We buy equipment for a group of public hospitals and schools, where night staff now disinfect rooms with hand sprayers.
We want tenders for an indoor disinfection fogging robot that drives its round alone.

1. Volume is 500 a year for three years. Works cost is at most €3,500 each, with tooling spread over the 1,500.
2. The maker is a sheet-metal and machine shop. It assembles by hand, and its deburring drum takes pieces up to 300 mm.
3. It carries 16 L of water-based disinfectant (hypochlorous acid, 200 ppm). It gives at least 2 L/h of fog that leaves surfaces dry, released all round at 1.1 m or higher. Staff set the amount on the robot.
4. It works 4 hours on a charge, at 0.3 m/s.
5. It is at most 450 mm wide, 700 mm long and 1,500 mm high, and at most 55 kg without liquid. It turns on the spot within a 0.8 m circle.
6. It climbs ramps of 7 degrees with a full load.
7. It notices people and furniture legs ahead and at both sides. Staff teach routes by pushing it, with at most 30 N on the level, also with a flat battery.
8. If power fails at 0.3 m/s on the level, it stops within 0.25 m. An emergency stop to ISO 13850, 0.6 to 1.7 m above the floor, ends driving and fogging.
9. It charges at our existing docks: 29.4 V, 8 A, three contacts 22 mm apart in height, the middle one 149 mm above the floor (plus on top, sensing in the middle). The dock is 300 mm high, and its contacts stand 30 mm proud.
10. A leaking or overfilled tank wets neither electronics nor floor, with power on or off. The tank comes off for rinsing without tools.
11. Our technicians change the battery within 15 minutes with hand tools. Wearing parts are trade sizes with more than one source.

## Design

## What the round asks of the robot

I take 48 kg dry as the mass estimate and size the drive for 66 kg full. Ramps are sized at 8 degrees, one more than asked.

- Ramp force: 66 × 9.81 × sin 8° = 90 N, plus 13 N of rolling resistance at 2 %.
- Ramp crest: with castors 418 mm apart, the middle of the floor stands 209 × tan 4° = 14.6 mm above their line. Driven wheels between them must move that far up, and as far down at a ramp's foot.
- Energy: 190 W on average for 4 h is 760 Wh.

## Five choices that fix the layout

| Question | Taken | Alternative | Why it loses |
|---|---|---|---|
| Driven axle | Middle, four castors | 200 mm further back | The front corner sweeps a 1.0 m circle; from the middle, the head's corner sweeps 0.72 m |
| Drive | Direct hub motors | Worm gearmotors | They hold on a ramp, but nobody can push them with a flat battery |
| Fog | Ultrasonic discs | Air-blast nozzles | A 300 W compressor uses 1,200 Wh in 4 h; the whole battery holds 907 Wh |
| Liquid | Tank on top, fed by gravity | Tank in the chassis, with a pump | 16 L over the whole 377 x 527 floor stands 81 mm deep, among battery and electronics |
| Shell | Folded, welded sheet | One large moulding | A mould at an assumed €90,000 adds €60 to every robot before any plastic |

The shell is 380 x 530 mm. A slot 66 mm high runs round its front and sides for the lidar, which scans about 242 mm above the floor. The slot's back lies 155 mm behind the lidar's axis and is 380 wide, so it hides 2 × atan(190/155) = 102 degrees and leaves 258. A depth camera looks out below.

The fogger's middle lies 50 mm behind the axle, between the deck screws at 15 and 185 that support the roof. The battery goes across the nose, against the weight of fogger and handle.

## Keeping two wheels on the floor between four castors

Each wheel sits on a leading arm, pivoted 110 mm behind the axle and 36 mm above the floor. It swings 9 degrees each way, which gives 17 mm. A spring of 2.5 N/mm over the axle is compressed by 52 mm: 130 N, falling to 94 N at a ramp's foot. The low pivot lets about a third of the braking force (36/110) press the tyre down. Driving takes the same share off.

| Per wheel | Needs | Has |
|---|---|---|
| Torque on 8 degrees | 103 N × 0.07 m / 2 = 3.6 N m | 4 N m rated |
| The same, gaining 0.5 m/s² | 4.8 N m | 10 N m peak |
| Axle clamp at peak, on a flat 9 mm wide | 10 / 0.0045 = 2.2 kN | Two M6 at 4 N m: about 6.7 kN |
| Axle bending, half the robot on one tyre | 324 N × 42 mm / 265 mm³ = 51 MPa | C45 steel, yield above 300 MPa |

There is no reducer. Bearings are a 6002 and a 6003, behind a lip seal.

## Stopping without a brake

When the safety circuit drops out, relays lay each motor on resistors. With 0.8 V s/rad and 0.9 + 2.7 ohm a phase, two wheels drag with 2 × 1.5 × 0.8² / 3.6 / 0.07² = 109 N s/m. Without counting rolling resistance, the stop from 0.3 m/s takes at most 66 × 0.3 / 109 = 0.18 m. A delay relay then shorts the resistors, for 435 N s/m. The main switch's FREEWHEEL position opens this circuit for pushing.

This stops the robot on the level without brakes, but it can't park it (step 1 at the end): on 8 degrees it creeps at (90 − 13) / 435 = 0.18 m/s.

## From 16 litres to dry fog

The tank feeds a well through a float valve, which holds the liquid 38 mm above the well's floor. Four 20 mm discs of 30 W atomise it. A 60 mm fan draws filtered air through the electronics' heat sink and blows the fog up a chimney, a 75 mm pipe and four nozzles. Their axes meet 1,267 mm above the floor. A knob on the front sets the amount.

Three barriers deal with leaks:

1. The stoppered tank gets air only through a breather that ends 10 mm above the normal level. If the valve leaks, liquid covers that mouth and the flow dies, without power.
2. A standpipe 25 mm above the level leads through an outside hose to a 1.3 L bottle under the tail.
3. An upstand and a gasket surround the fogger's plugs on the roof.

The first barrier works only with both fill stoppers in and the drain cock shut.

## Materials and processes at 500 a year

The cost aim keeps most moulds for shapes that hold liquid, guide air or are handled. Large flat blanks don't fit the drum, so they are brushed before bending.

| Pieces | Material | Process, and what it asks |
|---|---|---|
| Base plate, spring towers, axle caps | S235 steel, 3 to 8 mm | Laser; towers bent; plated |
| Shell, service cover, plinth, side plates, handle, head, skirts | DC01, 1.5 to 3 mm; S235 tubes, foot and lugs | Laser, bent, mostly welded; tubes sawn; painted |
| Side frames, deck, trays, brackets, air duct | 5052-H32, 1.5 and 2 mm | Laser, straight bends |
| Battery straps; float yoke | DX51D; 316 | Laser, bent |
| Arms, clevises | 6061-T6 | Milled from flat bar |
| Wheel shells, covers, stator carriers | 6061-T6 | Turned; bearing seats in one chucking |
| Axles, pivot pins | C45 | Turned |
| Heat sink | 6063-T6 | Sawn extrusion |
| Casing, tank, lids, collar, knob, grille, level window | ABS | Moulded, deep walls drafted |
| Camera housing | ABS | Turned tube |
| Basin, float lever; disc holders | PP; PBT-GF30 | Moulded |
| Valve stem and cap, float, standpipe | HDPE | Turned |
| Pipe, nozzles, breather; sockets; hub | PVC | Sawn; turned; moulded, then cut in a jig |
| Spring seats; dock block; dock strips | Acetal; acetal; brass | Turned; laser; laser |
| Windows, fascia, face panel | Acrylic | Laser |
| Tyres; stoppers; valve washer | Rubber; silicone; silicone | Moulded; moulded; laser |
| Feet; gaskets, filter, cushions | EPDM; foam | Die-cut |
| Springs | Spring steel, 304 | Coiled |

Bought: stators, magnet rings, encoders, bearings, castors, battery, driver, computer, sensors, screen, switchgear, fan, discs and drain cock.

## Leads, building and service

Motor leads leave through the hollow axles, loop under the base plate and rise behind the board tray. The head's leads run inside the handle's post. Two round plugs of different pin counts join the fogger from below.

Running gear goes on the base plate first, then sensors, frames and boards. The welded shell comes down over them, and the battery is screwed in from below. Plinth with fogger, handle and head follow; their leads are plugged in through a rear hatch, which is then closed. The tank, lids and pipe are stacked last and lift off by hand. The battery hangs on four screws and comes out between the front castors, with the shell in place.

A full tank weighs about 18 kg, too much to lift off at arm's length. So a cock in its back, between the handle's post and left leg, drains it first, through a hose for its 10 mm tail, which the parts list still lacks and must gain. About 1.8 L stay below the cock's bore, which begins 18 mm above the tank's floor. With the tank's own 2.2 kg that makes 4 kg, lifted by a ledge on each side.

## Check against the brief

| Need | Verdict |
|---|---|
| 1 Cost | Not costed: prices of the bought units, material and hours for the made pieces, assembly and tooling must be added up before release. Folded shell, direct drive and stock PVC pipe serve it; the steps at the end add to it |
| 2 Maker | Met: hand assembly; pieces too large for the drum are brushed |
| 3 Capacity, outlet, setting | Met: 16 L, about 140 mm deep in the tank; nozzles above 1.2 m; knob |
| 3 Fog | To be tested; estimate 2.6 L/h, and dryness is unproven |
| 3 Disinfectant | To be tested, above all on the 304 valve spring |
| 4 Run time | Met by calculation with a new battery: 907 / 190 = 4.8 h. Aged below 760 / 907 = 84 % of its capacity it falls short, so it must be changed by then, or a larger one fitted |
| 5 Size, turning | Met: 404 x 612 x 1,321 mm, over the tank's grips; 0.72 m circle |
| 5 Mass | 48 kg estimated; to be weighed |
| 6 Ramp | Torque met at 8 degrees. Grip to be tested: the tyres need a friction of about 0.38, and the front castors are lightly loaded with an empty tank |
| 7 Sensing, pushing | To be tested; about 15 N expected |
| 8 Power failure | Met by calculation: 0.18 m at most on the level |
| 8 Emergency stop | Missed on ramps: the button at 1,040 mm cuts drive and fog, but on a ramp the robot then creeps, as it has no parking brake (step 1). Conformity with ISO 13850 is to be proven |
| 9 Dock | Contacts met: strips at 127, 149 and 171 mm. The bottle's cradle stands 17 mm behind them, within the contacts' 30. Higher up, the head reaches 73 mm behind the strips, so 43 mm past the dock's front; whether the wall stands further back is to be asked of the buyer. Finding the dock is to be tested |
| 10 Leaks | Missed in three cases (steps 2 and 3): a leak through the tank's outer wall or past its cock's seal runs down outside to the floor, and one through its floor joint can also run past the basin's edge into the casing, to the electronics; with a stopper out and the valve leaking, the bottle can overflow; and a tank filled past the breather's top, 200 mm above its floor, runs through it into the well and can overfill the bottle too. Otherwise to be tested |
| 10 Rinsing | Met once the drain hose is added: no tools; drained by its cock, the tank is a lift of about 4 kg |
| 11 Battery | To be timed; four screws |
| 11 Wearing parts | Missed by the tyres, which are bonded to their wheel shells (step 4), and by the air filter, valve washer and well gasket, which are cut to sizes of their own and must be redrawn to trade ones; second sources for battery and discs are still to be named; bearings, castors, pipe and O-ring are trade sizes |

## What is to be done next

The model that follows has none of these changes yet. Steps 1 to 3 hold up its release, step 4 only that of the series.

1. Fit each wheel with a spring-applied holding brake of more than 90 × 0.07 / 2 = 3.2 N m, which closes a set time after the safety circuit drops out, even if the robot still creeps, but late enough for the resistors to slow it first, as a hard stop at speed could tip it; it opens by hand for pushing. Its room, weight, cost and current are to be worked out.
2. Put a second wall round the tank, its floor joint and the cock's seal, closed below and as high as the liquid can stand, to hold a leak. It costs a mould and some width.
3. Replace both stoppered holes by a self-closing filling coupling that a float shuts at 16 L. Rinsing through it, and a valve that leaks during filling, are to be tested.
4. Turn the rims for pressed-on tyres of a trade size with two makers; another diameter changes the torque. Redraw air filter, valve washer and well gasket to trade sizes.

design.py (build123d, millimetres) builds the pieces and their assembly, and ends with product, the parts list, where each made piece names the folder of its shop programs. Its other words: bodies: what moves as one, the first standing still; joins: how the copies of a body hold; joints: a tree, each at 0 in the pose drawn; stops: copies that meet at the end of a range; followers: pushed along until they touch; rolls: how it runs on the floor; springs: their two ends; cables: drawn only; order: each copy with the way it comes from, and how far; show: about six seconds of the product at work; along: threaded on before the wire is fixed; carries: the load of its use; yearly: how many are made in a year; spec: the ratings, loads, sizes and flows of such a product; drives: what moves each axis; tools: tool points with their payload. Part 1 of 5:

FILE: design.py
"""Disinfection fogging robot: a sheet-steel chassis on two sprung hub motors and four castors, which carries an ultrasonic fogger.

The front faces -y, the robot's left side is +x, and the wheels' axle lies over the origin.
"""

import math
from functools import cache

from build123d import *


# ---------------------------------------------------------------- sizes: general

SIDES = (1, -1)  # left, right
UP, DOWN, FRONT, BACK = (0, 0, 1), (0, 0, -1), (0, -1, 0), (0, 1, 0)
ON = (Align.CENTER, Align.CENTER, Align.MIN)
UNDER = (Align.CENTER, Align.CENTER, Align.MAX)
SKIN, SHEET, PLATE = 1.5, 2, 4  # sheet thicknesses; the inside bend radius is one thickness
EDGE_BREAK = 0.3  # cut edges that a hand meets are tumbled or brushed to this, and drawn square
CLEAR = {3: 3.4, 4: 4.5, 5: 5.5, 6: 6.6, 8: 9}  # clearance holes
CLINCH = {4: (5.4, 7.9), 5: (6.4, 8.7)}  # shank and body of self-clinching nuts
GROMMET_HOLE, GROMMET_BORE = 18, 14  # the bore passes a USB-C plug beside a lead
LEAD_IN, PILOT = 0.5, 2.3  # chamfer of a seat, and the hole for a 2.9 tapping screw

# ---------------------------------------------------------------- sizes: chassis shell

HALF_W, HALF_L = 190, 265
IN_W, IN_L = HALF_W - SKIN, HALF_L - SKIN
BELLY, SLOT_LOW, SLOT_HIGH, ROOF = 100, 220, 286, 394  # heights of the underside, the lidar slot and the top
SLOT_BACK = -15
NOSE_R = 16  # front corners of the lower tier
WINDOW_W, WINDOW_H, WINDOW_Z, WINDOW_LAP = 86, 35, 138, 6
LUG_L, LUG_W, SHELL_PLAY = 24, 20, 2  # play all round the base plate, for the welded shell
SHELL_LUGS = [(s * (IN_W - LUG_W / 2), y) for s in SIDES for y in (-133, 133)]
NOSE_LUGS = [(s * 100, LUG_W / 2 - IN_L) for s in SIDES]  # they take the front castors' load past the battery's opening
PLUG_HOLES, PLUG_D = [(s * 178, -177) for s in SIDES], 6
SWITCH_HOLE, MAIN_AT = 22.3, (0, 338)  # 22 mm panel devices; x, z on the service cover
SWITCH_NECK, SWITCH_BLOCK, SWITCH_DECKS, SWITCH_DECK = 13, 46, 3, 14  # the cam switch has two contacts in each deck
SPEAKER_AT, SPEAKER_PITCH = (-90, 338), 42  # on the service cover
SENSOR_AT = (0, 203)  # looks astern and finds the dock
HOSE_D, HOSE_X = 12, -176  # the overflow's hose runs down the back to the catch bottle
CLIP_T, CLIP_REACH, CLIP_ZS = 1.2, 14, (355, 225)  # its clips
CLIP_SCREWS = [(HOSE_X + CLIP_REACH, z) for z in CLIP_ZS]
BOTTLE_W, BOTTLE_L, BOTTLE_H, BOTTLE_WALL, BOTTLE_Y, BOTTLE_Z = 140, 200, 50, 1.2, 188, 30  # 1.3 L, flat between the rear castors; the well holds 1 L
NECK_AT, NECK_D, NECK_BORE, NECK_L, NECK_LEAN = (-52, 275, 70), 17, 14, 28, 45  # the hose hangs in it, and the air leaves round the hose
CRADLE_FRONT, CRADLE_BACK, CRADLE_FOOT, CRADLE_PLAY, CRADLE_TONGUE, CRADLE_LIP = 166, 256, 92, 1, 60, 10
CRADLE_SCREWS = [(s * 83, y) for s in SIDES for y in (CRADLE_FRONT + 12, CRADLE_BACK - 12)]
UPSTAND, PLUG_SLOT = (80, 40, 24), (72, 30)  # round the roof's opening for the fogger's plugs
HATCH_W, HATCH_H, HATCH_Z, HATCH_LAP = 310, 160, 300, 16  # service cover over fuses, boards and the plugs of shell, head and fogger
HATCH_SCREWS = [(s * (HATCH_W - HATCH_LAP) / 2, HATCH_Z + t * (HATCH_H - HATCH_LAP) / 2) for s in SIDES for t in SIDES]
DOCK_W, DOCK_H, DOCK_T, DOCK_Z = 150, 74, 5, 149  # insulating block of the charging strips
DOCK_SCREWS = [(s * 66, DOCK_Z + t * 26) for s in SIDES for t in SIDES]
STRIP_L, STRIP_W, STRIP_T, STRIP_PITCH, STRIP_HOLES, STRIP_SINK = 110, 16, 4, 22, 80, 9
STRIP_ZS = [DOCK_Z + k * STRIP_PITCH for k in (1, 0, -1)]  # plus, dock sense, minus
STRIP_SCREWS = [(s * STRIP_HOLES / 2, z) for z in STRIP_ZS for s in SIDES]
STRIP_TERMINALS = [(x, z) for x, z in STRIP_SCREWS if x < 0]  # the screws that have a cable's ring terminal under their nut
STRIP_SLEEVE, STRIP_SLEEVE_BORE, STRIP_SLEEVE_HOLE = 7, 4.3, 7.2  # a brass sleeve through the block, so that terminal and strip are clamped metal on metal
SKIRT_L, SKIRT_IN, SKIRT_LOW, SKIRT_FLANGE = 192, 145, 18, 22  # the crest of an 8 degree ramp stands 14.5 over the castors' line
SKIRT_SCREWS = [(x, s * (SKIRT_L / 2 + 12)) for x in (154, 175) for s in SIDES]

# ---------------------------------------------------------------- sizes: running gear

FLOOR = BELLY + PLATE  # top of the base plate
WHEEL_D, TYRE_W, TRACK = 140, 40, 326
AXLE_Z = WHEEL_D / 2
# Leading arms on low pivots: a third of the braking force presses the tyres down, and driving doesn't jack the body up
ARM_X, ARM_T, ARM_L, PIVOT_Z, ARM_SWING = 106, 30, 110, 36, 9  # middle plane, thickness, the pivot behind the axle and over the floor, degrees each way (17 mm)
ARM_RISE = AXLE_Z - PIVOT_Z
ARM_BOSS, ARM_SEAT, ARM_HEAD = 14, 16, 43  # round the pivot, the spring's face over the axle, and its length
ARM_FIXING = [(-45, 25), (25, 22)]  # holes by which it is screwed down for milling
PIN_D, BUSH_D, BUSH_FLANGE, PIN_PLAY = 12, 14, 1, 0.2
BLOCK_T, BLOCK_W, BLOCK_HOLES, BLOCK_THREAD = 12, 32, 20, 15  # cheeks and bridge of the clevis
BLOCK_OFF = ARM_T / 2 + BUSH_FLANGE + PIN_PLAY + BLOCK_T / 2
DOWEL_D, DOWEL_L, DOWEL_HOLE = 6, 12, 9
DOWEL_SLIP = 6.1  # the base plate's reamed holes: the play takes the scatter of the dowels' distance, and keeps the toe within 0.15 degrees
PIN_GRIP = 2 * BLOCK_OFF + BLOCK_T
PIN_HEAD_T, PIN_END_PLAY, PIN_TIP, CLIP_D, CLIP_W = 3, 0.2, 4, 11.5, 1.1
BUFFER_OFF, BUFFER_D, BUFFER_H = 38, 30, 15  # a buffer each side of the pivot
CAP_L, CAP_T, CAP_HOLES = 46, 8, 30
SPRING_D, SPRING_WIRE, SPRING_COILS, SPRING_FREE, SPRING_L = 34, 3, 11, 132, 80  # 2.5 N/mm: 131 N on the wheel, and 94 N at the foot of a ramp
SEAT_T, SEAT_PIN, SEAT_PIN_L, SEAT_SPIGOT, SEAT_SPIGOT_L = 3, 10, 3, 27, 8
SPRING_Z = AXLE_Z + ARM_SEAT + SEAT_T
TOWER_T, TOWER_IN, TOWER_W, TOWER_L, TOWER_HOLES = 3, 62, 36, 112, 96
TOWER_Z = SPRING_Z + SPRING_L + SEAT_T
CASTOR_D, CASTOR_W, CASTOR_TRAIL, CASTOR_PLATE_T, CASTOR_HOLES = 75, 25, 24, 2.5, (51.5, 61.5)
CASTORS = [(s * 152, t * 209) for t in (-1, 1) for s in SIDES]
CASTOR_BOLTS = [(x + s * CASTOR_HOLES[0] / 2, y + t * CASTOR_HOLES[1] / 2) for x, y in CASTORS for s in SIDES for t in SIDES]
MOTOR_GROMMETS = [(s * 74, 60) for s in SIDES]

# Hub motor, along its axle from HUB_X
HUB_GAP = 3  # the axle's shoulder holds it off the arm: the hub runs 3 clear of spring and seat, and 2.3 with all play taken up
HUB_X = ARM_X + ARM_T / 2 + HUB_GAP
AXLE_D, AXLE_FLAT, AXLE_BORE, AXLE_TAIL = 15, 6, 8, -HUB_GAP - ARM_T - 2
SEAL_D, SEAL_Z, SEAL_W = 30, 2, 7
INNER_BEARING, INNER_Z = (17, 35, 10, 22.8), 10  # 6003 C3: bore, outside, width, inner ring
OUTER_BEARING, OUTER_Z = (15, 32, 9, 20.4), 47  # 6002 C3
AXLE_COLLAR, AXLE_SEAT, LEAD_HOLE, LEAD_Z, SLEEVE_L, END_FLOAT = 22, 20, 10, 26, 7, 0.2
AXLE_HOLLOW = LEAD_Z + LEAD_HOLE / 2 + 1
STATOR_D, STATOR_BORE, STATOR_Z, STATOR_L, STATOR_SLOTS, WINDING_H = 100, 64, 22, 25, 27, 6
CARRIER_Z, CARRIER_T, CARRIER_LIP = 32, 12, 2
MAGNET_D, MAGNET_BORE, MAGNET_Z, MAGNET_L, MAGNET_POLES = 112, 101.2, 20, 29, 30
RIM_D, RIM_FLANGE, SHELL_Z, SHELL_FLOOR = 124, 128, 13, 55
SHELL_END = TRACK / 2 + TYRE_W / 2 - HUB_X
TYRE_Z = SHELL_END - TYRE_W
RECESS_D, HUB_BOSS_D, BEARING_RELIEF = 104, 42, 0.8
COVER_T, COVER_PILOT, COVER_BOSS, COVER_PCD, COVER_SCREWS, COVER_THREAD = 4, 2, 44, 118, 6, 8
BOND, RING_GRIP, RING_SLIP = 0.1, 0.02, 0.01  # on a diameter: a glue line, the N7 seat of a turning outer ring, the g6 seat of a standing inner ring

# ---------------------------------------------------------------- sizes: frame and what it carries

BATTERY_W, BATTERY_L, BATTERY_H, BATTERY_Y = 200, 160, 84, -146  # 7 x 7 cells of size 21700, across the nose, against the weight of handle and fogger
PACK_SOCKETS, PACK_SOCKET_Z, PACK_PLAY = 50, 55, 0.8  # on its back
STRAP_W, STRAP_FOOT, STRAP_HOLES, STRAP_XS = 24, 104, 188, (72, -72)
CUSHION_L, CUSHION_T, CUSHION_SET = 140, 3, 1  # foam under a strap, and its squeeze
STRAP_H = BATTERY_H + CUSHION_T - CUSHION_SET
STRAP_SCREWS = [(x, BATTERY_Y + s * STRAP_HOLES / 2) for x in STRAP_XS for s in SIDES]
BATTERY_Z = BELLY - SHEET  # tray and straps hang under the base plate on four screws; the pack is lowered and drawn out between the front castors
PACK_OPENING, PACK_NOTCH = (BATTERY_W + 8, BATTERY_L + 10), (PACK_SOCKETS + 32, 36)  # in the base plate, for the pack and behind it for its plugs
FRAME_X, FRAME_FLANGE, FRAME_FRONT, FRAME_HEEL, FRAME_BACK, FRAME_TOP = 112, 22, -8, 84, 205, 386
FRAME_ARCH = (ARM_L + BUFFER_OFF - 12, ARM_L + BUFFER_OFF + 12, 130)  # over the rear buffer's nut
FRAME_SCREWS = [(s * 99, y) for s in SIDES for y in (ARM_L - 20, ARM_L + 20, 190)]  # their tips stand clear of the clevis
FRAME_GROMMETS, TRAY_GROMMET = [(10, 300), (10, 325)], (-28, 80)  # the harness keeps behind the lidar slot, which the shell brings down past it
TRAY_Z, SHELF_FLANGE, SHELF_YS = 227, 24, (30, 170)  # board tray and deck lie between the side frames
DECK_Z = ROOF - SKIN
SHELF_SCREWS = [(y, z - 15) for z in (TRAY_Z, DECK_Z) for y in SHELF_YS]
DECK_SCREWS = [(s * 85, y) for s in SIDES for y in (15, 185)]
DECK_HOLE, DECK_SET, DECK_WASHER = 8, 3, 2  # wide holes in the roof, and slots by which the deck is set to the shell's height
UNIT_Y, UNIT_Z, UNIT_PITCH = 100, 300, 75  # driver and computer, on VESA 75 holes
UNIT_SCREWS = [(UNIT_Y + s * UNIT_PITCH / 2, UNIT_Z + t * UNIT_PITCH / 2) for s in SIDES for t in SIDES]
DRIVER, COMPUTER = (150, 97, 31), (130, 110, 42)
PCB, PCB_HOLE, PCB_EDGE, STANDOFF_L, STANDOFF_D = 1.6, 3.2, 5, 10, 4.2
BOARD_Z = TRAY_Z - SHEET + STANDOFF_L
POWER_BOARD, POWER_AT = (124, 112), (-42, 146)  # at the hatch, with its fuses along the rear edge and no plug before them
POWER_PLUGS = {"in": (-44, 26), "fog": (-14, 19), "battery": (12, 24), "dock": (34, 21),
               "stop": (54, 20), "coil": (54, 8), "brake": (54, -4), "control": (54, -24), "computer": (-36, -45)}
CONTROL_BOARD, CONTROL_AT = (70, 70), (66, 140)
CONTROL_PLUGS = {"power": (-28, 0), "driver": (-12, 28), "fog": (10, -28), "computer": (10, 28)}
CONTACTOR_AT, CONTACTOR_HOLES, CONTACTOR_H, CONTACTOR_SPAN = (-68, 24), 58, 52, 24  # far from the hatch
FUSE_AT, FUSE_HOLES, FUSE_H, FUSE_SPAN = (64, 191), 64, 22, 30  # a MIDI fuse's studs
RELAYS, RELAY_HOLES, RELAY_H, RELAY_TABS = [(67, 22), (67, 63), (-7, 48)], 60, 56, (9, 11)  # one for each motor, and the delay relay
RESISTORS, RESISTOR_HOLES, RESISTOR_H = [(-1, 14), (-72, 76)], 48, 16  # one for each motor
COUPLERS, COUPLER_HOLES, COUPLER_H, COUPLER_ROWS = [(s * 50, 186) for s in SIDES], 38, 22, 12  # under the deck, where the main switch's leads unplug
LIDAR_W, LIDAR_L, LIDAR_Y, LIDAR_R = 68, 106, -186, 7  # its base, flush in the slot's floor
LIDAR_Z, LIDAR_AXIS, LIDAR_HEAD_D, LIDAR_HEAD_H = 196, -170, 64, 34
LIDAR_SCREWS = [(s * 25, LIDAR_Y + t * 30) for s in SIDES for t in SIDES]
DEPTH_CAMERA, DEPTH_Y, DEPTH_HOLES = (90, 25, 25), -233, 45  # its back
STAND_W, STAND_L, STAND_FOOT = 114, 174, 24  # the lidar's bracket bridges the battery, and its front leg carries the depth camera
STAND_Y = DEPTH_Y + SHEET + STAND_L / 2
STAND_SCREWS = [(s * 51, STAND_Y + t * (STAND_L / 2 + 14)) for s in SIDES for t in SIDES]

# ---------------------------------------------------------------- sizes: plinth, handle and head

PLINTH_W, PLINTH_FRONT, PLINTH_BACK, PLINTH_GAP = 187, -152, 232, 25  # half width, ends, height under its top
PLINTH_Z = ROOF + PLINTH_GAP + SHEET
PLINTH_SCREWS = [(x, -141) for x in (-170, 0, 170)]
SLIT_L, SLIT_W, SLIT_X, SLIT_Y = 105, 12, 86, -122
HANDLE_Y, HANDLE_D, HANDLE_W, HANDLE_TOP = 248, 30, 40, 979  # middle, depth, width of the section, height
HANDLE_Z = ROOF + PLATE
HANDLE_IN, HANDLE_UNDER = PLINTH_W - HANDLE_W, HANDLE_TOP - HANDLE_W
POST = 30
HANDLE_SCREWS = [(x, HANDLE_Y) for x in (-120, -45, 45, 120)]
GUSSET_T = 3
GUSSET = [(176, ROOF + 1), (HANDLE_Y + HANDLE_D / 2, ROOF + 1), (HANDLE_Y + HANDLE_D / 2, 494), (240, 494), (176, PLINTH_Z)]
GUSSET_ON_PLINTH, GUSSET_ON_LEG = [(192, 407), (221, 407)], [(HANDLE_Y + 4, 407), (HANDLE_Y + 4, 473)]
HEAD_W, HEAD_TOP = 100, 1084  # half width, height
HEAD = [(338, HANDLE_TOP), (279, HEAD_TOP), (195, HEAD_TOP), (170, HANDLE_TOP)]  # outline from the side
HEAD_BENDS = (3, 7)  # inside radii at the back and at the brow
HEAD_LUGS = [(s * (HEAD_W - SKIN - LUG_W / 2), y) for s in SIDES for y in (200, 312)]
STOP_AT = (-HEAD_W, 232, 1040)  # the stop button, on the head's right side and within the 0.6 to 1.7 m of ISO 13850
FACE_W, FACE_H, FACE_T, FACE_DOWN = 196, 98, 1, 4
SCREEN_CASE, SCREEN_DOWN = (2 * HEAD_W, 114, 11), 3  # the touch screen's case covers the head's back
SCREEN_W, SCREEN_H, SCREEN_HOLES, PLUG_HOLE = 156, 88, (75, 40), 16  # its 7 inch glass, its screws, and the hood's holes for USB-C plugs
SCREEN_SCREWS = [(s * SCREEN_HOLES[0] / 2, t * SCREEN_HOLES[1] / 2) for s in SIDES for t in SIDES]
TURRET_Y, TURRET_D, TURRET_H, TURRET_WINDOW = 243, 65, 50, 58
TURRET_BORE, TURRET_PCD, TURRET_PILOT_L, CAMERA_HOLES = 50, 57, 11, 28

# ---------------------------------------------------------------- sizes: fogger, about its own axis from the plinth's top

FOG_Y = 50
FOG_W, FOG_D, SEAM, FOG_TOP, FOG_FOOT = 360, 350, 167, 388, 2
FOG_R, FOG_BEVEL, WALL, DRAFT = 40, 10, 3, 1
LEAN = math.tan(math.radians(DRAFT))
CORNER_R, ROOT_R, SEAT_R = 1.6, 0.8, 0.5  # inside corners of the ABS mouldings: between walls, at ribs and bosses, and where another piece sits close
SHUT_OFF = 4  # degrees, where a mould's halves slide shut on each other
FEET, FOOT_D, FOOT_PILOT, FOOT_PILOT_L = [(s * 120, t * 148) for s in SIDES for t in SIDES], 24, 3.8, 15  # screwed to the plinth from below
LEGS = [(s * x, y) for s in SIDES for x, y in ((120, -115), (100, 118))]  # of the tank; unlike at front and back, so that it seats one way only
LEG_D, LEG_WALL, LEG_Z, LEG_PLAY = 20, 2, 127, 1  # it stands on them with its valve 7 clear of the ground
CUP_Z, BOSS_H = LEG_Z - LEG_PLAY, 14  # the basin's cups take the legs, and are screwed to the pillars' bosses
PILLAR_D, PILLAR_BORE, PILLAR_TOP = 22, 17, CUP_Z - WALL - BOSS_H  # hollow
SOCKETS, SOCKET_HOLE = [(s * 22, -110) for s in SIDES], 20.2  # GX20 power and signal sockets
FASCIA_W, FASCIA_H, FASCIA_Z, FASCIA_R, FASCIA_T, FASCIA_SINK = 148, 103, 102, 7, 1.5, 1
KNOB_D, KNOB_H, KNOB_GAP, KNOB_FLANGE, KNOB_WAIST, KNOB_DISH, LED_UP = 45, 18, 1.5, 5, 41, 1, 35
POT_HOLE, POT_TAB, POT_SHAFT, POT_LEN = 7.3, 7.8, 6, 15  # 16 mm potentiometer
KNOB_BOSS, KNOB_BORE, KNOB_R = 4.5, 5.9, 1  # its boss, and its inside corners
KNOB_GRIP = POT_LEN - WALL - KNOB_BOSS
INLET_W, INLET_H, INLET_R, INLET_Z = 112, 26, 5, 32  # air inlet at the back
GRILLE_W, GRILLE_H, GRILLE_D, GRILLE_WALL, GRILLE_SLOT, GRILLE_GRID = 146, 38, 6, 2, (26, 4), (6.5, 0, 17, 1)
HOOK_W, HOOK_T, HOOK_BARB, HOOK_X, HOOK_YS, HOOK_CATCH = 8, 1.2, 0.7, 66, (8, -8), -WALL - 0.1
HOOK_WINDOW = (2.2, HOOK_W + 1)  # at the barb, from where it widens
FILTER_W, FILTER_H, FILTER_T = 128, 52, GRILLE_D - GRILLE_WALL
EAVE_W, EAVE_Z, EAVE_RISE, EAVE_OUT, EAVE_T = 200, 106, 16, 7.5, 1.8  # a gable that leads what runs down the back past both ends of the grille
HOSE_AT = (130, 8)  # where the overflow's hose leaves the casing, from the inlet's middle
GAUGE_W, GAUGE_H, GAUGE_Z = 22, 136, 262  # level window
GAUGE_WALL, GAUGE_LAP = 2, 5
LID_W, LID_FRONT, LID_LIP, LID_R, LID_PLAY = 148, -128, 349, 25, 0.3
LID_TAB = (44, 8)  # for a finger, at the back
GROOVE_PITCH, GROOVE_W, GROOVE_DEEP, GROOVE_BORDER = 13.5, 2, 0.7, 10
FILL_HOLES, FILL_W, FILL_L, FILL_R = [(85, t * 62) for t in SIDES], 80, 90, 15  # under the left lid
FILL_NECK, FILL_WALL, FILL_REBATE = 14, 2.5, (2.3, 1.5)  # each has a neck for its stopper, and a rebate for the stopper's flange
STOPPER_H, STOPPER_WALL, STOPPER_GRIP, STOPPER_BAR = 16, 2.5, 0.4, 40  # oversize a side, and the bar by which it is pulled
COLLAR_W, COLLAR_R, COLLAR_SKIRT, COLLAR_H, COLLAR_NECK, COLLAR_WALL = 114, 38, 7, 30, 82, 2.5
PIPE_D, PIPE_WALL, PIPE_L = 75, 2.3, 455  # 75 mm PVC drain pipe
PIPE_LEAD, PIPE_LEAD_ANGLE = 3.5, 15  # lead-in for the O-ring, to ISO 3601-2
PIPE_Z, SPIGOT_H, MIST_BORE = FOG_TOP - WALL, 23, 66.7
SPIGOT_D, SPIGOT_BORE, SPIGOT_RIBS, RIB_H, O_RING = 85, 79.6, 12, 17, 3
HUB_D, HUB_H, HUB_LAP, HUB_AXIS = 81, 48, 12, 18  # the nozzles' axes meet HUB_AXIS above its rim
HUB_Z = PIPE_Z + PIPE_L - HUB_LAP
NOZZLE_D, NOZZLE_WALL, NOZZLE_RISE, NOZZLE_TURN = 25, 1.5, 14, 34  # 25 mm PVC conduit
SOCKET_FROM, NOZZLE_FROM, SOCKET_TO, NOZZLE_TO, SOCKET_D = 33, 46, 66, 174, 28  # along a nozzle from the pipe's axis

# Inside the fogger
BASIN_TOP, BASIN_SKIRT, BASIN_PLAY = 172, 160, 0.5
WELL_W, WELL_FRONT, WELL_BACK, WELL_Z, WELL_R = 176, -85, 70, 102, 15
DUCT_W, DUCT_BACK, DUCT_Z = 84, 154, 159
FAN_Y, FAN, FAN_T, FAN_HOLES, FAN_MOUTH, FAN_LIP = 112, 60, 25, 50, 53, 28  # the stack's lip stands 47 over the liquid, clear of its slop on a ramp
DOME_D, DOME_GAP = 80, 12  # in the tank's floor, over the stack
DISCS = [(26 * s, 26 * t, 45 * s * t) for s in SIDES for t in SIDES]  # x, y, and the turn of the holder
DISC_D, DISC_HOLE, DISC_SEAL_D, DISC_SEAL_H, DISC_SQUEEZE = 20, 16, 25, 5, 0.8
DISC_SEAT_H, HOLDER_D, HOLDER_HOLES, HOLDER_T = 8, 30, 42, 2.5
LEVEL_AT, LEVEL_HOLE, LEVEL_SEAL, LEVEL_SQUEEZE = (-66, -60), 8.3, 1.5, 0.3
DRAIN_AT, DRAIN_BORE, DRAIN_L, WEEP_HOLES = (-75, 0), 7.2, 14, [(s * 105, 0) for s in SIDES]
# The liquid stands at 140, and at 160 by the standpipe on a tilt of 8 degrees; the overflow passes 0.85 L/min, and the open valve 0.7
STANDPIPE_D, STANDPIPE_BORES, STANDPIPE_NOSE, STANDPIPE_FLOOR, OVERFLOW_Z = 12, (9, 5), 12, 17, 165
# The stoppered tank gets its air only through the breather. If the valve leaks, the liquid covers the breather's mouth, and the flow ends 4 higher, also without power
BREATHER_AT, BREATHER_D, BREATHER_WALL, BREATHER_L, BREATHER_LAP, BREATHER_Z = (-66, -21), 16, 1.5, 200, 14, 150
TANK_PADS = [(s * x, y) for s in SIDES for x, y in ((45, -100), (103, -62), (103, 50), (60, 120))]
FLOOR_RIB_T, FLOOR_RIB_H, FLOOR_RIB_END = 2.4, 22, 160  # from the chimney over each pad; the liquid drains round their ends
TANK_Z, TANK_RIM, CHIMNEY_D, GASKET_T = 174, 12, 106, 3  # the chimney's foot is 8 wider all round than the discs' fountains
SKIRT_T, GLUE_GAP, CHIMNEY_LAP = 1.8, 0.6, 10  # the shell's wall under the ledge that stops the floor; the gap takes the scatter of both mouldings
GRIP_W, GRIP_OUT, GRIP_T = 110, 22, 4  # a ledge for the fingers on each side of the tank
COCK_AT, COCK_D, COCK_BORE, COCK_NECK, COCK_OUT = (115, 200), 16, 10, 10, 58  # x, z in the tank's back: its nut clears the floor's rim, and its tail stands clear behind the shell
FLOAT_X, FLOAT_Y, FLOAT_Z, FLOAT_ARM, VALVE_ARM = 60, -55, 128, 95, 16  # the lever's pivot and arms; the float can rise for 2.1 of valve travel past shut
FLOAT_DROP, FLOAT_RISE, LEVER_PLAY = 7.5, 8.6, 0.15  # degrees until the valve is wide open and until the float meets the tank; play round the pin
PILOT_L = 9  # of a 2.9 tapping screw
FLOAT_D, FLOAT_H, FLOAT_T, LEVER_W, LEVER_H, LEVER_UNDER, LEVER_WALL, LEVER_PIN = 50, 32, 35, 12, 10, 4, 2.5, 3
YOKE_L, YOKE_IN, YOKE_HOLES = 26, 13, 15
VALVE_AT, VALVE_LIFT = (FLOAT_X, FLOAT_Y - VALVE_ARM), 3
STEM_D, STEM_HEAD, STEM_HEAD_T, WASHER_T, VALVE_SEAT, VALVE_PORTS = 6, 22, 2.5, 2, 16, (6.7, 2.2, 3)  # ports: radius, size, count
STEM_GROOVE, STEM_THREAD, STRAINER_D, STRAINER_H = 4.4, 13, 32, 14  # the washer's groove, the depth of the M3 thread, and the strainer over the valve
VALVE_SCREW_L, VALVE_SCREW_HEAD, VALVE_NUT_H, VALVE_SET = 16, 1.65, 2.4, 2.5  # the screw is set, by 2.5 either way, until the valve shuts at the level, and locked
VALVE_SCREW_Z = FLOAT_Z - LEVER_UNDER + LEVER_H + VALVE_SCREW_HEAD
VALVE_CAP_Z, VALVE_CAP_D, VALVE_CAP_H = VALVE_SCREW_Z + VALVE_SET + VALVE_NUT_H, 14, 4
VALVE_SPRING_D, VALVE_WIRE, VALVE_COILS, VALVE_FREE = 12.8, 0.8, 18, 41.5  # 1.4 N shut, and a full tank adds 0.3 N; the float lifts 3.8 N dry and 1.5 N at the level
VALVE_SPRING_L = TANK_Z - VALVE_CAP_Z - VALVE_CAP_H
SEAT_Z = TANK_Z + WALL + 1.5
WASHER_Z = SEAT_Z - 0.1  # the spring sinks the seat's lip so far into the soft washer
VALVE_CAP_FLOOR, SEAT_LIP = 2, 0.4
STEM_TIP = VALVE_CAP_Z + VALVE_CAP_FLOOR - WASHER_Z - WASHER_T
FOG_BOARD, FOG_STANDOFF = (150, 140), 45
STANDOFF_Z = FOG_FOOT + WALL + SKIN  # on the air duct's feet at the back, and on two pads in front
FOG_BOARD_Z = STANDOFF_Z + FOG_STANDOFF
FOG_PLUGS = {"power": (22, -61), "signal": (-22, -61), "knob": (0, -61), "lamp": (-42, -61), "level": (-57, -61), "fan": (56, 61),
             "disc 1": (36, 61), "disc 2": (12, 61), "disc 3": (-12, 61), "disc 4": (-36, 61)}
DISC_LEAD_LIFT = 5  # the discs' leads turn so much higher than the others, over their JST VH plugs
SINK_W, SINK_L, SINK_BASE, FIN_H, FIN_T, FIN_PITCH, PAD_T = 114, 60, 5, 37, 2, 8, 0.5
HOOD_W, HOOD_FOOT, HOOD_BACK, HOOD_Z = SINK_W + 4, 78, 168.5, FOG_BOARD_Z - PAD_T - SINK_BASE  # the air duct, from the inlet to the sink
SINK_SCREWS = [(s * 52, t * 15) for s in SIDES for t in SIDES]


# ---------------------------------------------------------------- helpers

def at(point, way=UP, across=None):
    """A place whose z points along way."""
    return Plane(point, x_dir=across, z_dir=way).location


def on_back(x, z, out=0, way=BACK):
    return at((x, HALF_L + out, z), way, (1, 0, 0))


def on_cover(x, z, out=0, way=BACK):
    return on_back(x, z, SKIN + out, way)


def board_holes(size, middle=(0, 0)):
    return [(middle[0] + s * (size[0] / 2 - PCB_EDGE), middle[1] + t * (size[1] / 2 - PCB_EDGE)) for s in SIDES for t in SIDES]


def outline(*points):
    """A polygon of (x, y) or (x, y, corner radius)."""
    if sum(a[0] * b[1] - a[1] * b[0] for a, b in zip(points, points[1:] + points[:1])) < 0:
        points = points[::-1]
    with BuildSketch() as shape:
        Polygon(*[p[:2] for p in points], align=None)
        for x, y, radius in (p for p in points if any(p[2:])):
            fillet(shape.vertices().sort_by_distance((x, y, 0))[0], radius)
    return shape.sketch


def bent(points, thick, radius=None):
    """The section of a bent sheet. The points follow one face, and the metal lies to their left; one inside radius, or one for each bend."""
    radii = radius if isinstance(radius, tuple) else [radius or thick] * (len(points) - 2)
    near = [Vector(p) for p in points]
    ways = [(b - a).normalized() for a, b in zip(near, near[1:])]
    lefts = [Vector(-w.Y, w.X) for w in ways]
    far = [p + (a + b) * (thick / (1 + a.dot(b))) for p, a, b in zip(near, lefts[:1] + lefts, lefts + lefts[-1:])]
    turns_left = [a.cross(b).Z > 0 for a, b in zip(ways, ways[1:])]
    near_radii = [0, *[r + thick * left for r, left in zip(radii, turns_left)], 0]
    far_radii = [0, *[r + thick * (not left) for r, left in zip(radii, turns_left)], 0]
    return outline(*[(p.X, p.Y, r) for p, r in zip(near + far[::-1], near_radii + far_radii[::-1])])


def hat(foot, half, low, high, thick):
    """A top-hat section, by its inside."""
    return bent([(-foot, low), (-half, low), (-half, high), (half, high), (half, low), (foot, low)], thick)


def turned(*points):
    """A half section about z, from (diameter, z) or (diameter, z, chamfer)."""
    corners, cut = [Vector(p[0] / 2, p[1]) for p in points], []
    for k, (corner, point) in enumerate(zip(corners, points)):
        if len(point) > 2:
            cut += [corner + (other - corner).normalized() * point[2] for other in (corners[k - 1], corners[(k + 1) % len(points)])]
        else:
            cut.append(corner)
    return Plane.XZ * outline(*[(p.X, p.Y) for p in cut])


def drill_point(d):
    return d / 2 / math.tan(math.radians(59))


def ring(outside, inside, height):
    with BuildPart() as tube:
        Cylinder(outside / 2, height, align=ON)
        Cylinder(inside / 2, height, align=ON, mode=Mode.SUBTRACT)
    return tube.part


def pane(width, height, radius, thick):
    with BuildPart() as flat:
        with BuildSketch():
            RectangleRounded(width, height, radius)
        extrude(amount=thick)
    return flat.part


def inside_corners(part, *heights):
    """The sharp inside corners round a piece's level faces at some heights."""
    faces = {}
    for face in part.faces():
        for edge in face.edges():
            if any(all(abs((edge @ t).Z - z) < 0.001 for t in (0, 0.5)) for z in heights):
                faces.setdefault(edge, []).append(face)
    return ShapeList(edge for edge, (near, far) in faces.items() if near.normal_at(edge @ 0.5).cross(far.normal_at(edge @ 0.5)).dot(edge % 0.5) < -0.5)


def within(reach, *places):
    """Picks the edges that lie, seen from above, within reach of one of the places."""
    return lambda edge: any(math.dist(tuple(edge @ 0.5)[:2], place) < reach for place in places)


def slope(low, high, down):
    """One of the head's slanted faces, looking outward from a little under its middle."""
    (y0, z0), (y1, z1) = low, high
    side = 1 if y0 > y1 else -1
    plane = Plane((0, (y0 + y1) / 2, (z0 + z1) / 2), x_dir=(-side, 0, 0), z_dir=(0, side * (z1 - z0), abs(y1 - y0)))
    return Plane(plane.location * Pos(0, -down))


def fog_wall(z, side):
    """The fogger's drafted front (-1) or back (1) at height z, looking outward."""
    return Plane((0, side * (FOG_D / 2 - abs(z - SEAM) * LEAN), z), x_dir=(-side, 0, 0), z_dir=(0, side, math.copysign(LEAN, z - SEAM)))


BACK_WALL = Plane.XZ.offset(-HALF_L)  # its z points into the shell
FACE_PLANE, SCREEN_PLANE = slope(HEAD[3], HEAD[2], FACE_DOWN), slope(HEAD[0], HEAD[1], SCREEN_DOWN)
FASCIA_PLANE, GAUGE_PLANE, INLET_PLANE = fog_wall(FASCIA_Z, -1), fog_wall(GAUGE_Z, -1), fog_wall(INLET_Z, 1)
EAVE_PLANE = fog_wall(EAVE_Z, 1)
COCK_PLANE = Plane(fog_wall(COCK_AT[1], 1).location * Pos(-COCK_AT[0], 0))
NECK = Pos(NECK_AT) * Rot(0, -NECK_LEAN, 0)
NOZZLES = [Pos(0, 0, HUB_AXIS) * Rot(0, 0, 90 * k) * Rot(0, 90 - NOZZLE_RISE, 0) for k in range(4)]
HOLDERS = [Pos(x, y, WELL_Z - WALL - DISC_SEAT_H) * Rot(0, 0, -turn) for x, y, turn in DISCS]
HOLDER_SCREWS = [tuple((place * Pos(s * HOLDER_HOLES / 2, 0, 0)).position)[:2] for place in HOLDERS for s in SIDES]
FAN_SCREWS = [(s * FAN_HOLES / 2, FAN_Y + t * FAN_HOLES / 2) for s in SIDES for t in SIDES]
YOKE_SCREWS = [(FLOAT_X, FLOAT_Y + s * YOKE_HOLES / 2) for s in SIDES]
SPEAKER_SCREWS = [(SPEAKER_AT[0] + s * SPEAKER_PITCH / 2, SPEAKER_AT[1] + t * SPEAKER_PITCH / 2) for s in SIDES for t in SIDES]
DOWELS = [(s * ARM_X + t * BLOCK_OFF, ARM_L) for s in SIDES for t in SIDES]
BLOCK_SCREWS = [(x, y + t * BLOCK_HOLES / 2) for x, y in DOWELS for t in SIDES]
BUFFERS = [(s * ARM_X, ARM_L - t * BUFFER_OFF) for s in SIDES for t in SIDES]
TOWER_SCREWS = [(s * ARM_X, t * TOWER_HOLES / 2) for s in SIDES for t in SIDES]  # M5
PLUG_Y = FOG_Y + SOCKETS[0][1]
SKIRT_HOLES = [(s * x, y) for s in SIDES for x, y in SKIRT_SCREWS]
BASE_TAPPED = SKIRT_HOLES + STRAP_SCREWS + FRAME_SCREWS + STAND_SCREWS + CRADLE_SCREWS  # M4
STANDOFFS = board_holes(POWER_BOARD, POWER_AT) + board_holes(CONTROL_BOARD, CONTROL_AT)
SWITCHGEAR = [(CONTACTOR_AT, CONTACTOR_HOLES), (FUSE_AT, FUSE_HOLES), *[(place, RELAY_HOLES) for place in RELAYS], *[(place, RESISTOR_HOLES) for place in RESISTORS]]
SWITCHGEAR_SCREWS = [(x + s * span / 2, y) for (x, y), span in SWITCHGEAR for s in SIDES]
COUPLER_SCREWS = [(x + s * COUPLER_HOLES / 2, y) for x, y in COUPLERS for s in SIDES]


# ---------------------------------------------------------------- chassis shell: four sheets, welded and dressed

def make_body_wall():
    """Both sides and the lower front, in one sheet."""
    with BuildPart() as wall:
        plan = [(-HALF_W, HALF_L), (-HALF_W, -HALF_L), (HALF_W, -HALF_L), (HALF_W, HALF_L)]
        extrude(Plane.XY.offset(BELLY) * bent(plan, SKIN, NOSE_R - SKIN), amount=SLOT_LOW - BELLY, dir=UP)
        upper = outline((SLOT_BACK, SLOT_LOW), (HALF_L, SLOT_LOW), (HALF_L, ROOF, 2 * SKIN), (-HALF_L, ROOF, 2 * SKIN), (-HALF_L, SLOT_HIGH), (SLOT_BACK, SLOT_HIGH, SKIN))
        for x in (IN_W, -HALF_W):
            extrude(Plane.YZ.offset(x) * upper, amount=SKIN, dir=(1, 0, 0))
        with BuildSketch(Plane.XZ.offset(IN_L)):
            with Locations((0, WINDOW_Z)):
                RectangleRounded(WINDOW_W, WINDOW_H, 1)
        extrude(amount=SKIN, mode=Mode.SUBTRACT)
    return wall.part


def make_top_sheet():
    """The upper front, the top and the back, between the sides."""
    with BuildPart() as sheet:
        section = bent([(HALF_L, BELLY), (HALF_L, ROOF), (-HALF_L, ROOF), (-HALF_L, SLOT_HIGH)], SKIN)
        extrude(Plane.YZ * section, amount=IN_W, both=True)
        with BuildSketch(Plane.XY.offset(ROOF)):
            for places, d in ((PLUG_HOLES, PLUG_D), (PLINTH_SCREWS, CLINCH[4][0]), (HANDLE_SCREWS, CLINCH[5][0]), (DECK_SCREWS, DECK_HOLE),
                              ([(0, HANDLE_Y)], GROMMET_HOLE + 4)):
                with Locations(*places):
                    Circle(d / 2)
            with Locations((0, PLUG_Y)):
                SlotOverall(*PLUG_SLOT)
        extrude(amount=-SKIN, mode=Mode.SUBTRACT)
        with BuildSketch(BACK_WALL):
            for places, d in (([SENSOR_AT], SWITCH_HOLE), (HATCH_SCREWS + DOCK_SCREWS + CLIP_SCREWS, CLINCH[4][0])):
                with Locations(*places):
                    Circle(d / 2)
            with Locations((0, HATCH_Z)):
                RectangleRounded(HATCH_W - 2 * HATCH_LAP, HATCH_H - HATCH_LAP, 8)
            with Locations((0, DOCK_Z)):
                RectangleRounded(STRIP_HOLES + 22, 2 * STRIP_PITCH + 18, 5)
        extrude(amount=SKIN, mode=Mode.SUBTRACT)
    return sheet.part


def box_tube(wide, deep, wall, length):
    with BuildPart() as tube:
        with BuildSketch():
            RectangleRounded(wide, deep, 2 * wall)
            RectangleRounded(wide - 2 * wall, deep - 2 * wall, wall, mode=Mode.SUBTRACT)
        extrude(amount=length)
    return tube.part


def make_upstand():
    """Seal-welded on the roof, so that spilt liquid runs off outside."""
    wide, deep, tall = UPSTAND
    return box_tube(wide, deep, SHEET, tall)


def make_slot_roof():
    with BuildPart() as roof:
        extrude(Plane.YZ * bent([(-IN_L, SLOT_HIGH), (SLOT_BACK, SLOT_HIGH), (SLOT_BACK, SLOT_LOW - SKIN)], SKIN), amount=IN_W, both=True)
    return roof.part


def make_slot_floor():
    with BuildPart() as floor:
        with BuildSketch(Plane.XY.offset(SLOT_LOW)):
            add(outline((-IN_W, -IN_L, NOSE_R - SKIN), (IN_W, -IN_L, NOSE_R - SKIN), (IN_W, SLOT_BACK), (-IN_W, SLOT_BACK)))
            with Locations((0, LIDAR_Y)):
                RectangleRounded(LIDAR_W + 2, LIDAR_L + 2, LIDAR_R + 1, mode=Mode.SUBTRACT)
        extrude(amount=-SKIN)
    return floor.part


def make_lug():
    """Tapped M4, and welded by its +x edge inside the shell and the head, in a jig that places its hole."""
    with BuildPart() as lug:
        extrude(outline((-LUG_W / 2, -LUG_L / 2, 5), (LUG_W / 2, -LUG_L / 2), (LUG_W / 2, LUG_L / 2), (-LUG_W / 2, LUG_L / 2, 5)), amount=PLATE)
        Hole(4 / 2)
    return lug.part


def make_front_window():
    return pane(WINDOW_W + 2 * WINDOW_LAP, WINDOW_H + 2 * WINDOW_LAP, 3, SHEET)


def make_service_cover():
    """Carries the main switch and the speaker, whose leads let it come 120 away."""
    with BuildPart() as cover:
        with BuildSketch():
            RectangleRounded(HATCH_W, HATCH_H, 6)
            for places, d in ((HATCH_SCREWS, CLEAR[4]), ([MAIN_AT], SWITCH_HOLE), (SPEAKER_SCREWS, CLEAR[3])):
                with Locations(*[(x, HATCH_Z - z) for x, z in places]):
                    Circle(d / 2, mode=Mode.SUBTRACT)
            with Locations((SPEAKER_AT[0], HATCH_Z - SPEAKER_AT[1])):
                with GridLocations(0, 7, 1, 5):
                    SlotOverall(32, 3.5, mode=Mode.SUBTRACT)
            with Locations((0, HATCH_H / 5)):  # air for the electronics
                with GridLocations(14, 0, 16, 1):
                    SlotOverall(44, 4, rotation=90, mode=Mode.SUBTRACT)
        extrude(amount=SKIN)
    return cover.part


def make_dock_block():
    with BuildPart() as block:
        with BuildSketch():
            RectangleRounded(DOCK_W, DOCK_H, 6)
            with Locations(*[(x, z - DOCK_Z) for x, z in DOCK_SCREWS + STRIP_SCREWS]):
                Circle(CLEAR[4] / 2, mode=Mode.SUBTRACT)
            with Locations(*[(x, z - DOCK_Z) for x, z in STRIP_TERMINALS]):
                Circle(STRIP_SLEEVE_HOLE / 2, mode=Mode.SUBTRACT)
        extrude(amount=DOCK_T)
    return block.part


def make_dock_strip():
    with BuildPart() as strip:
        add(pane(STRIP_L, STRIP_W, 4, STRIP_T))
        with Locations(*[(s * STRIP_HOLES / 2, 0, STRIP_T) for s in SIDES]):
            CounterSinkHole(CLEAR[4] / 2, STRIP_SINK / 2, counter_sink_angle=90)
    return strip.part


def make_skirt():
    """Guards the left wheel; turned round, the right one."""
    half, top = SKIRT_L / 2, BELLY - 2 * SHEET
    with BuildPart() as skirt:
        plan = [(SKIRT_IN, -half), (IN_W, -half), (IN_W, half), (SKIRT_IN, half)]
        extrude(Plane.XY.offset(SKIRT_LOW) * bent(plan, SHEET), amount=top - SKIRT_LOW, dir=UP)
        flange = Plane.YZ.offset(SKIRT_IN) * bent([(half, top - 5), (half, BELLY - SHEET), (half + SKIRT_FLANGE, BELLY - SHEET)], SHEET)
        for section in (flange, flange.mirror(Plane.XZ)):
            extrude(section, amount=IN_W - 3 * SHEET - SKIRT_IN, dir=(1, 0, 0))
        with Locations((IN_W - SHEET / 2, 0, top)):  # the side rises to the base plate
            Box(SHEET, SKIRT_L - 4 * SHEET, BELLY - top, align=ON)
        with Locations(*[(x, y, BELLY) for x, y in SKIRT_SCREWS]):
            Cylinder(CLEAR[4] / 2, SHEET, align=UNDER, mode=Mode.SUBTRACT)
    return skirt.part


# ---------------------------------------------------------------- frame

def plug_notch(grow):
    wide, deep = PACK_NOTCH
    with BuildSketch() as notch:
        with Locations((0, BATTERY_Y + PACK_OPENING[1] / 2)):
            RectangleRounded(wide + 2 * grow, 2 * (deep + grow), 10 + grow)
    return notch.sketch


def make_base_plate():
    x, y, arm = IN_W - SHELL_PLAY, IN_L - SHELL_PLAY, ARM_X - ARM_T / 2 - 4
    notch = [(x, -80, 3), (HUB_X + 15, -80, 3), (HUB_X + 15, -73, 3), (HUB_X + 3, -73, 3), (HUB_X + 3, -TOWER_IN / 2, 3), (arm, -TOWER_IN / 2, 5)]  # tyre, hub, arm
    left = [(x, -y, NOSE_R - 2), *notch, *[(u, -v, r) for u, v, r in notch[::-1]], (x, y, 3)]
    with BuildPart() as plate:
        with BuildSketch(Plane.XY.offset(BELLY)):
            add(outline(*left, *[(-u, v, r) for u, v, r in left[::-1]]))
            for places, d in ((CASTOR_BOLTS + BUFFERS, CLEAR[8]), (BLOCK_SCREWS, CLEAR[6]), (DOWELS, DOWEL_SLIP), (SHELL_LUGS + NOSE_LUGS, CLEAR[5]),
                              (BASE_TAPPED, 4), (TOWER_SCREWS, 5), (MOTOR_GROMMETS, GROMMET_HOLE)):
                with Locations(*places):
                    Circle(d / 2, mode=Mode.SUBTRACT)
            with Locations((0, BATTERY_Y)):
                RectangleRounded(*PACK_OPENING, 5, mode=Mode.SUBTRACT)
            add(plug_notch(0), mode=Mode.SUBTRACT)
            with Locations((0, 200)):  # cool air comes in here
                with GridLocations(16, 0, 9, 1):
                    SlotOverall(70, 6, rotation=90, mode=Mode.SUBTRACT)
        extrude(amount=PLATE)
    return plate.part

def make_left_frame():
    """Stands behind the wheel on two feet and reaches forward over the spring's tower, up to the lidar slot's back."""
    foot, (near, far, arch) = FLOOR + 10, FRAME_ARCH
    with BuildPart() as frame:
        section = bent([(FRAME_X - FRAME_FLANGE, FLOOR), (FRAME_X, FLOOR), (FRAME_X, foot)], SHEET)
        for start, end in ((FRAME_HEEL, near), (far, FRAME_BACK)):
            extrude(Plane.XZ.offset(-start) * section, amount=end - start, dir=BACK)
        with BuildSketch(Plane.YZ.offset(FRAME_X)):
            add(outline((FRAME_HEEL, foot), (near, foot), (near, arch, 8), (far, arch, 8), (far, foot), (FRAME_BACK, foot), (FRAME_BACK, FRAME_TOP, 5),
                        (FRAME_FRONT, FRAME_TOP, 5), (FRAME_FRONT, 198, 5), (FRAME_HEEL, 170, 15)))
            with Locations(*UNIT_SCREWS):
                Circle(CLEAR[4] / 2, mode=Mode.SUBTRACT)
            with Locations(*FRAME_GROMMETS):
                Circle(GROMMET_HOLE / 2, mode=Mode.SUBTRACT)
            with Locations(*SHELF_SCREWS[:2]):
                Circle(CLEAR[5] / 2, mode=Mode.SUBTRACT)
            with Locations(*SHELF_SCREWS[2:]):
                SlotCenterToCenter(DECK_SET, CLEAR[5], rotation=90, mode=Mode.SUBTRACT)
        extrude(amount=-SHEET)
        with Locations(*[(x, y, FLOOR) for x, y in FRAME_SCREWS if x > 0]):
            Cylinder(CLEAR[4] / 2, SHEET, align=ON, mode=Mode.SUBTRACT)
    return frame.part


def make_right_frame():
    with BuildPart() as frame:
        add(make_left_frame())
        mirror(about=Plane.YZ, mode=Mode.REPLACE)
    return frame.part


def shelf(top, holes):
    """A channel between the side frames, with clinch nuts in its flanges."""
    half = FRAME_X - SHEET
    with BuildPart() as channel:
        section = bent([(half, top - SHELF_FLANGE), (half, top), (-half, top), (-half, top - SHELF_FLANGE)], SHEET)
        extrude(Plane.XZ * section, amount=FRAME_BACK, dir=BACK)
        with BuildSketch(Plane.YZ):
            with Locations(*[(y, z) for y, z in SHELF_SCREWS if top - SHELF_FLANGE < z < top]):
                Circle(CLINCH[5][0] / 2)
        extrude(amount=half, both=True, mode=Mode.SUBTRACT)
        with BuildSketch(Plane.XY.offset(top)):
            for places, d in holes:
                with Locations(*places):
                    Circle(d / 2)
        extrude(amount=-SHEET, mode=Mode.SUBTRACT)
    return channel.part


def make_board_tray():
    return shelf(TRAY_Z, [(STANDOFFS, STANDOFF_D), (SWITCHGEAR_SCREWS, CLINCH[4][0]), ([TRAY_GROMMET], GROMMET_HOLE)])


def make_deck():
    """Carries the shell's top and keeps drips off the boards."""
    return shelf(DECK_Z, [(DECK_SCREWS, CLINCH[5][0]), (COUPLER_SCREWS, 4)])


def make_battery_tray():
    """The battery's door: its ends guide it into the base plate's opening, and a tongue covers the plugs."""
    end, low = BATTERY_W / 2 + PACK_PLAY + SHEET, BATTERY_Z - SHEET
    with BuildPart() as tray:
        extrude(Plane.XZ.offset(-BATTERY_Y) * bent([(-end, low + 20), (-end, low), (end, low), (end, low + 20)], SHEET), amount=BATTERY_L / 2, both=True)
        with BuildSketch(Plane.XY.offset(low)):
            with Locations(*[(x, BATTERY_Y) for x in STRAP_XS]):
                RectangleRounded(STRAP_W, 2 * STRAP_FOOT, 4)
            add(plug_notch(2))
        extrude(amount=SHEET)
        with Locations(*[(x, y, low) for x, y in STRAP_SCREWS]):
            Hole(CLEAR[4] / 2, 2 * SHEET)
    return tray.part


def make_battery_strap():
    with BuildPart() as strap:
        extrude(Plane.YZ * hat(STRAP_FOOT, BATTERY_L / 2 + PACK_PLAY, 0, STRAP_H, SHEET), amount=STRAP_W / 2, both=True)
        with GridLocations(0, STRAP_HOLES, 1, 2):
            Hole(CLEAR[4] / 2, 2 * SHEET)
    return strap.part


def make_strap_cushion():
    return pane(STRAP_W - 2, CUSHION_L, 3, CUSHION_T)


def make_lidar_bracket():
    with BuildPart() as bracket:
        section = Pos(STAND_Y, 0) * hat(STAND_L / 2 + STAND_FOOT, STAND_L / 2, FLOOR, LIDAR_Z - SHEET, SHEET)
        extrude(Plane.YZ * section, amount=STAND_W / 2, both=True)
        for places, z, d in ((STAND_SCREWS, FLOOR, CLEAR[4]), (LIDAR_SCREWS, LIDAR_Z - SHEET, CLEAR[3])):
            with Locations(*[(x, y, z) for x, y in places]):
                Cylinder(d / 2, SHEET, align=ON, mode=Mode.SUBTRACT)
        with Locations(*[at((s * DEPTH_HOLES / 2, DEPTH_Y, WINDOW_Z), BACK) for s in SIDES]):
            Cylinder(CLEAR[3] / 2, SHEET, align=ON, mode=Mode.SUBTRACT)
        with BuildSketch(Plane.XZ.offset(-STAND_Y - STAND_L / 2)):  # the battery's plugs come up between its rear feet
            with Locations((0, BATTERY_Z)):
                RectangleRounded(PACK_NOTCH[0], 2 * (PACK_SOCKET_Z + 14), 6)
        extrude(amount=-STAND_FOOT, mode=Mode.SUBTRACT)
    return bracket.part


def make_bottle_cradle():
    """Hangs under the base plate; the bottle is lifted over the rear lip and drawn out astern."""
    half, reach, low = BOTTLE_W / 2 + CRADLE_PLAY + SHEET, BOTTLE_L / 2 + CRADLE_PLAY + SHEET, BOTTLE_Z - SHEET
    top, lip = BELLY - SHEET, BOTTLE_Z + CRADLE_LIP
    with BuildPart() as cradle:
        across = bent([(-CRADLE_FOOT, top), (-half, top), (-half, low), (half, low), (half, top), (CRADLE_FOOT, top)], SHEET)
        along = bent([(BOTTLE_Y - reach, lip), (BOTTLE_Y - reach, low), (BOTTLE_Y + reach, low), (BOTTLE_Y + reach, lip)], SHEET)
        extrude(Plane.XZ.offset(-CRADLE_FRONT) * across, amount=CRADLE_BACK - CRADLE_FRONT, dir=BACK)
        extrude(Plane.YZ * along, amount=CRADLE_TONGUE / 2, both=True)
        with Locations(*[(x, y, BELLY) for x, y in CRADLE_SCREWS]):
            Hole(CLEAR[4] / 2, SHEET)
    return cradle.part


# ---------------------------------------------------------------- suspension

def pad(along, swing):
    """A point of the arm that meets a buffer's face, so far behind the pivot, once the arm has swung."""
    point = Vector(along, BELLY - BUFFER_H - PIVOT_Z).rotate(Axis.Z, swing)
    return point.X, point.Y


def make_swing_arm():
    """About its pivot. The axle lies ahead in a seat that opens downward, with the spring over it; a pad and a horn meet the buffers."""
    nose, under, top, slot = -ARM_L - CAP_L / 2, ARM_RISE + 0.5 - AXLE_FLAT, ARM_RISE + ARM_SEAT, AXLE_D / 2 + 0.02
    with BuildPart() as arm:
        with BuildSketch(Plane.YZ):
            add(outline((nose, under, 2), (nose, top, 5), (nose + ARM_HEAD, top, 3),
                        (*pad(-BUFFER_OFF - 20, ARM_SWING), 8), (*pad(-BUFFER_OFF + 12, ARM_SWING), 3), (0, ARM_BOSS, 12),
                        (*pad(BUFFER_OFF - 12, -ARM_SWING), 3), (*pad(BUFFER_OFF + 7, -ARM_SWING), 2),
                        (ARM_BOSS / 2, -ARM_BOSS, 12), (-ARM_BOSS / 2, -ARM_BOSS, 12), (nose + CAP_L + 5, under, 8)))
            with Locations((-ARM_L, ARM_RISE - AXLE_D)):
                SlotCenterToCenter(2 * AXLE_D, 2 * slot, rotation=90, mode=Mode.SUBTRACT)
            Circle(BUSH_D / 2, mode=Mode.SUBTRACT)
            with Locations(*ARM_FIXING):
                Circle(CLEAR[6] / 2, mode=Mode.SUBTRACT)
        extrude(amount=ARM_T / 2, both=True)
        chamfer(arm.edges().filter_by(GeomType.CIRCLE).filter_by(lambda e: abs(e.radius - BUSH_D / 2) < 0.01), LEAD_IN)
        with Locations(*[(0, s * CAP_HOLES / 2 - ARM_L, top) for s in SIDES]):
            Hole(6 / 2)
        with Locations((0, -ARM_L, top)):
            Cylinder(SEAT_PIN / 2, SEAT_PIN_L + 0.5, align=UNDER, mode=Mode.SUBTRACT)
    return arm.part


def make_axle_cap():
    """Presses on the axle's flat, and so takes the motor's torque; its two screws are tightened to 4 N m."""
    with BuildPart() as cap:
        add(pane(ARM_T, CAP_L, 3, CAP_T))
        with GridLocations(0, CAP_HOLES, 1, 2):
            Hole(CLEAR[6] / 2)
    return cap.part


def clevis_section():
    outer, inner, top = PIN_GRIP / 2, PIN_GRIP / 2 - BLOCK_T, BELLY - PIVOT_Z
    half = [(outer, top), (outer, -ARM_BOSS, 2), (inner, -ARM_BOSS, 1), (inner, top - BLOCK_T, 7)]
    return Plane.XZ * outline(*half, *[(-x, *rest) for x, *rest in half[::-1]])


def make_pivot_block():
    """A clevis, reamed in line through both cheeks; two dowels set the wheel's toe. The pin enters from -x."""
    top = BELLY - PIVOT_Z
    with BuildPart() as block:
        extrude(clevis_section(), amount=BLOCK_W / 2, both=True)
        with Locations(at((-PIN_GRIP / 2, 0, 0), (-1, 0, 0))):
            CounterSinkHole(PIN_D / 2, PIN_D / 2 + LEAD_IN, counter_sink_angle=90)
        with Locations(*[(s * BLOCK_OFF, t * BLOCK_HOLES / 2, top) for s in SIDES for t in SIDES]):
            Hole(6 / 2, BLOCK_THREAD)
            Hole(5 / 2, BLOCK_THREAD + 3)
        with Locations(*[(s * BLOCK_OFF, 0, top) for s in SIDES]):
            CounterSinkHole(DOWEL_D / 2, DOWEL_D / 2 + LEAD_IN, DOWEL_HOLE, 90)
            Hole(DOWEL_D / 2 - 0.1, DOWEL_HOLE + 2)
    return block.part


def make_pivot_pin():
    """Its groove takes a DIN 471 circlip of 12."""
    d, groove = PIN_D - 0.04, PIN_GRIP + PIN_END_PLAY
    with BuildPart() as pin:
        revolve(turned((0, -PIN_HEAD_T), (16, -PIN_HEAD_T, LEAD_IN), (16, 0), (d, 0), (d, groove), (CLIP_D, groove), (CLIP_D, groove + CLIP_W), (d, groove + CLIP_W),
                       (d, groove + PIN_TIP, 1), (0, groove + PIN_TIP)), Axis.Z)
    return pin.part


def make_spring_seat():
    pin = SEAT_PIN + 0.08
    with BuildPart() as seat:
        revolve(turned((0, -SEAT_PIN_L), (pin, -SEAT_PIN_L, 0.4), (pin, 0), (SPRING_D, 0), (SPRING_D, SEAT_T), (SEAT_SPIGOT, SEAT_T),
                       (SEAT_SPIGOT, SEAT_T + SEAT_SPIGOT_L, 1.5), (0, SEAT_T + SEAT_SPIGOT_L)), Axis.Z)
    return seat.part


def make_wheel_spring():
    return ring(SPRING_D, SPRING_D - 2 * SPRING_WIRE, SPRING_L)


def make_spring_tower():
    with BuildPart() as tower:
        extrude(Plane.YZ * hat(TOWER_L / 2, TOWER_IN / 2, FLOOR, TOWER_Z, TOWER_T), amount=TOWER_W / 2, both=True)
        with Locations(*[(0, s * TOWER_HOLES / 2, FLOOR) for s in SIDES]):
            Hole(CLEAR[5] / 2)
        with Locations((0, 0, TOWER_Z)):
            Hole(SEAT_PIN / 2)
    return tower.part
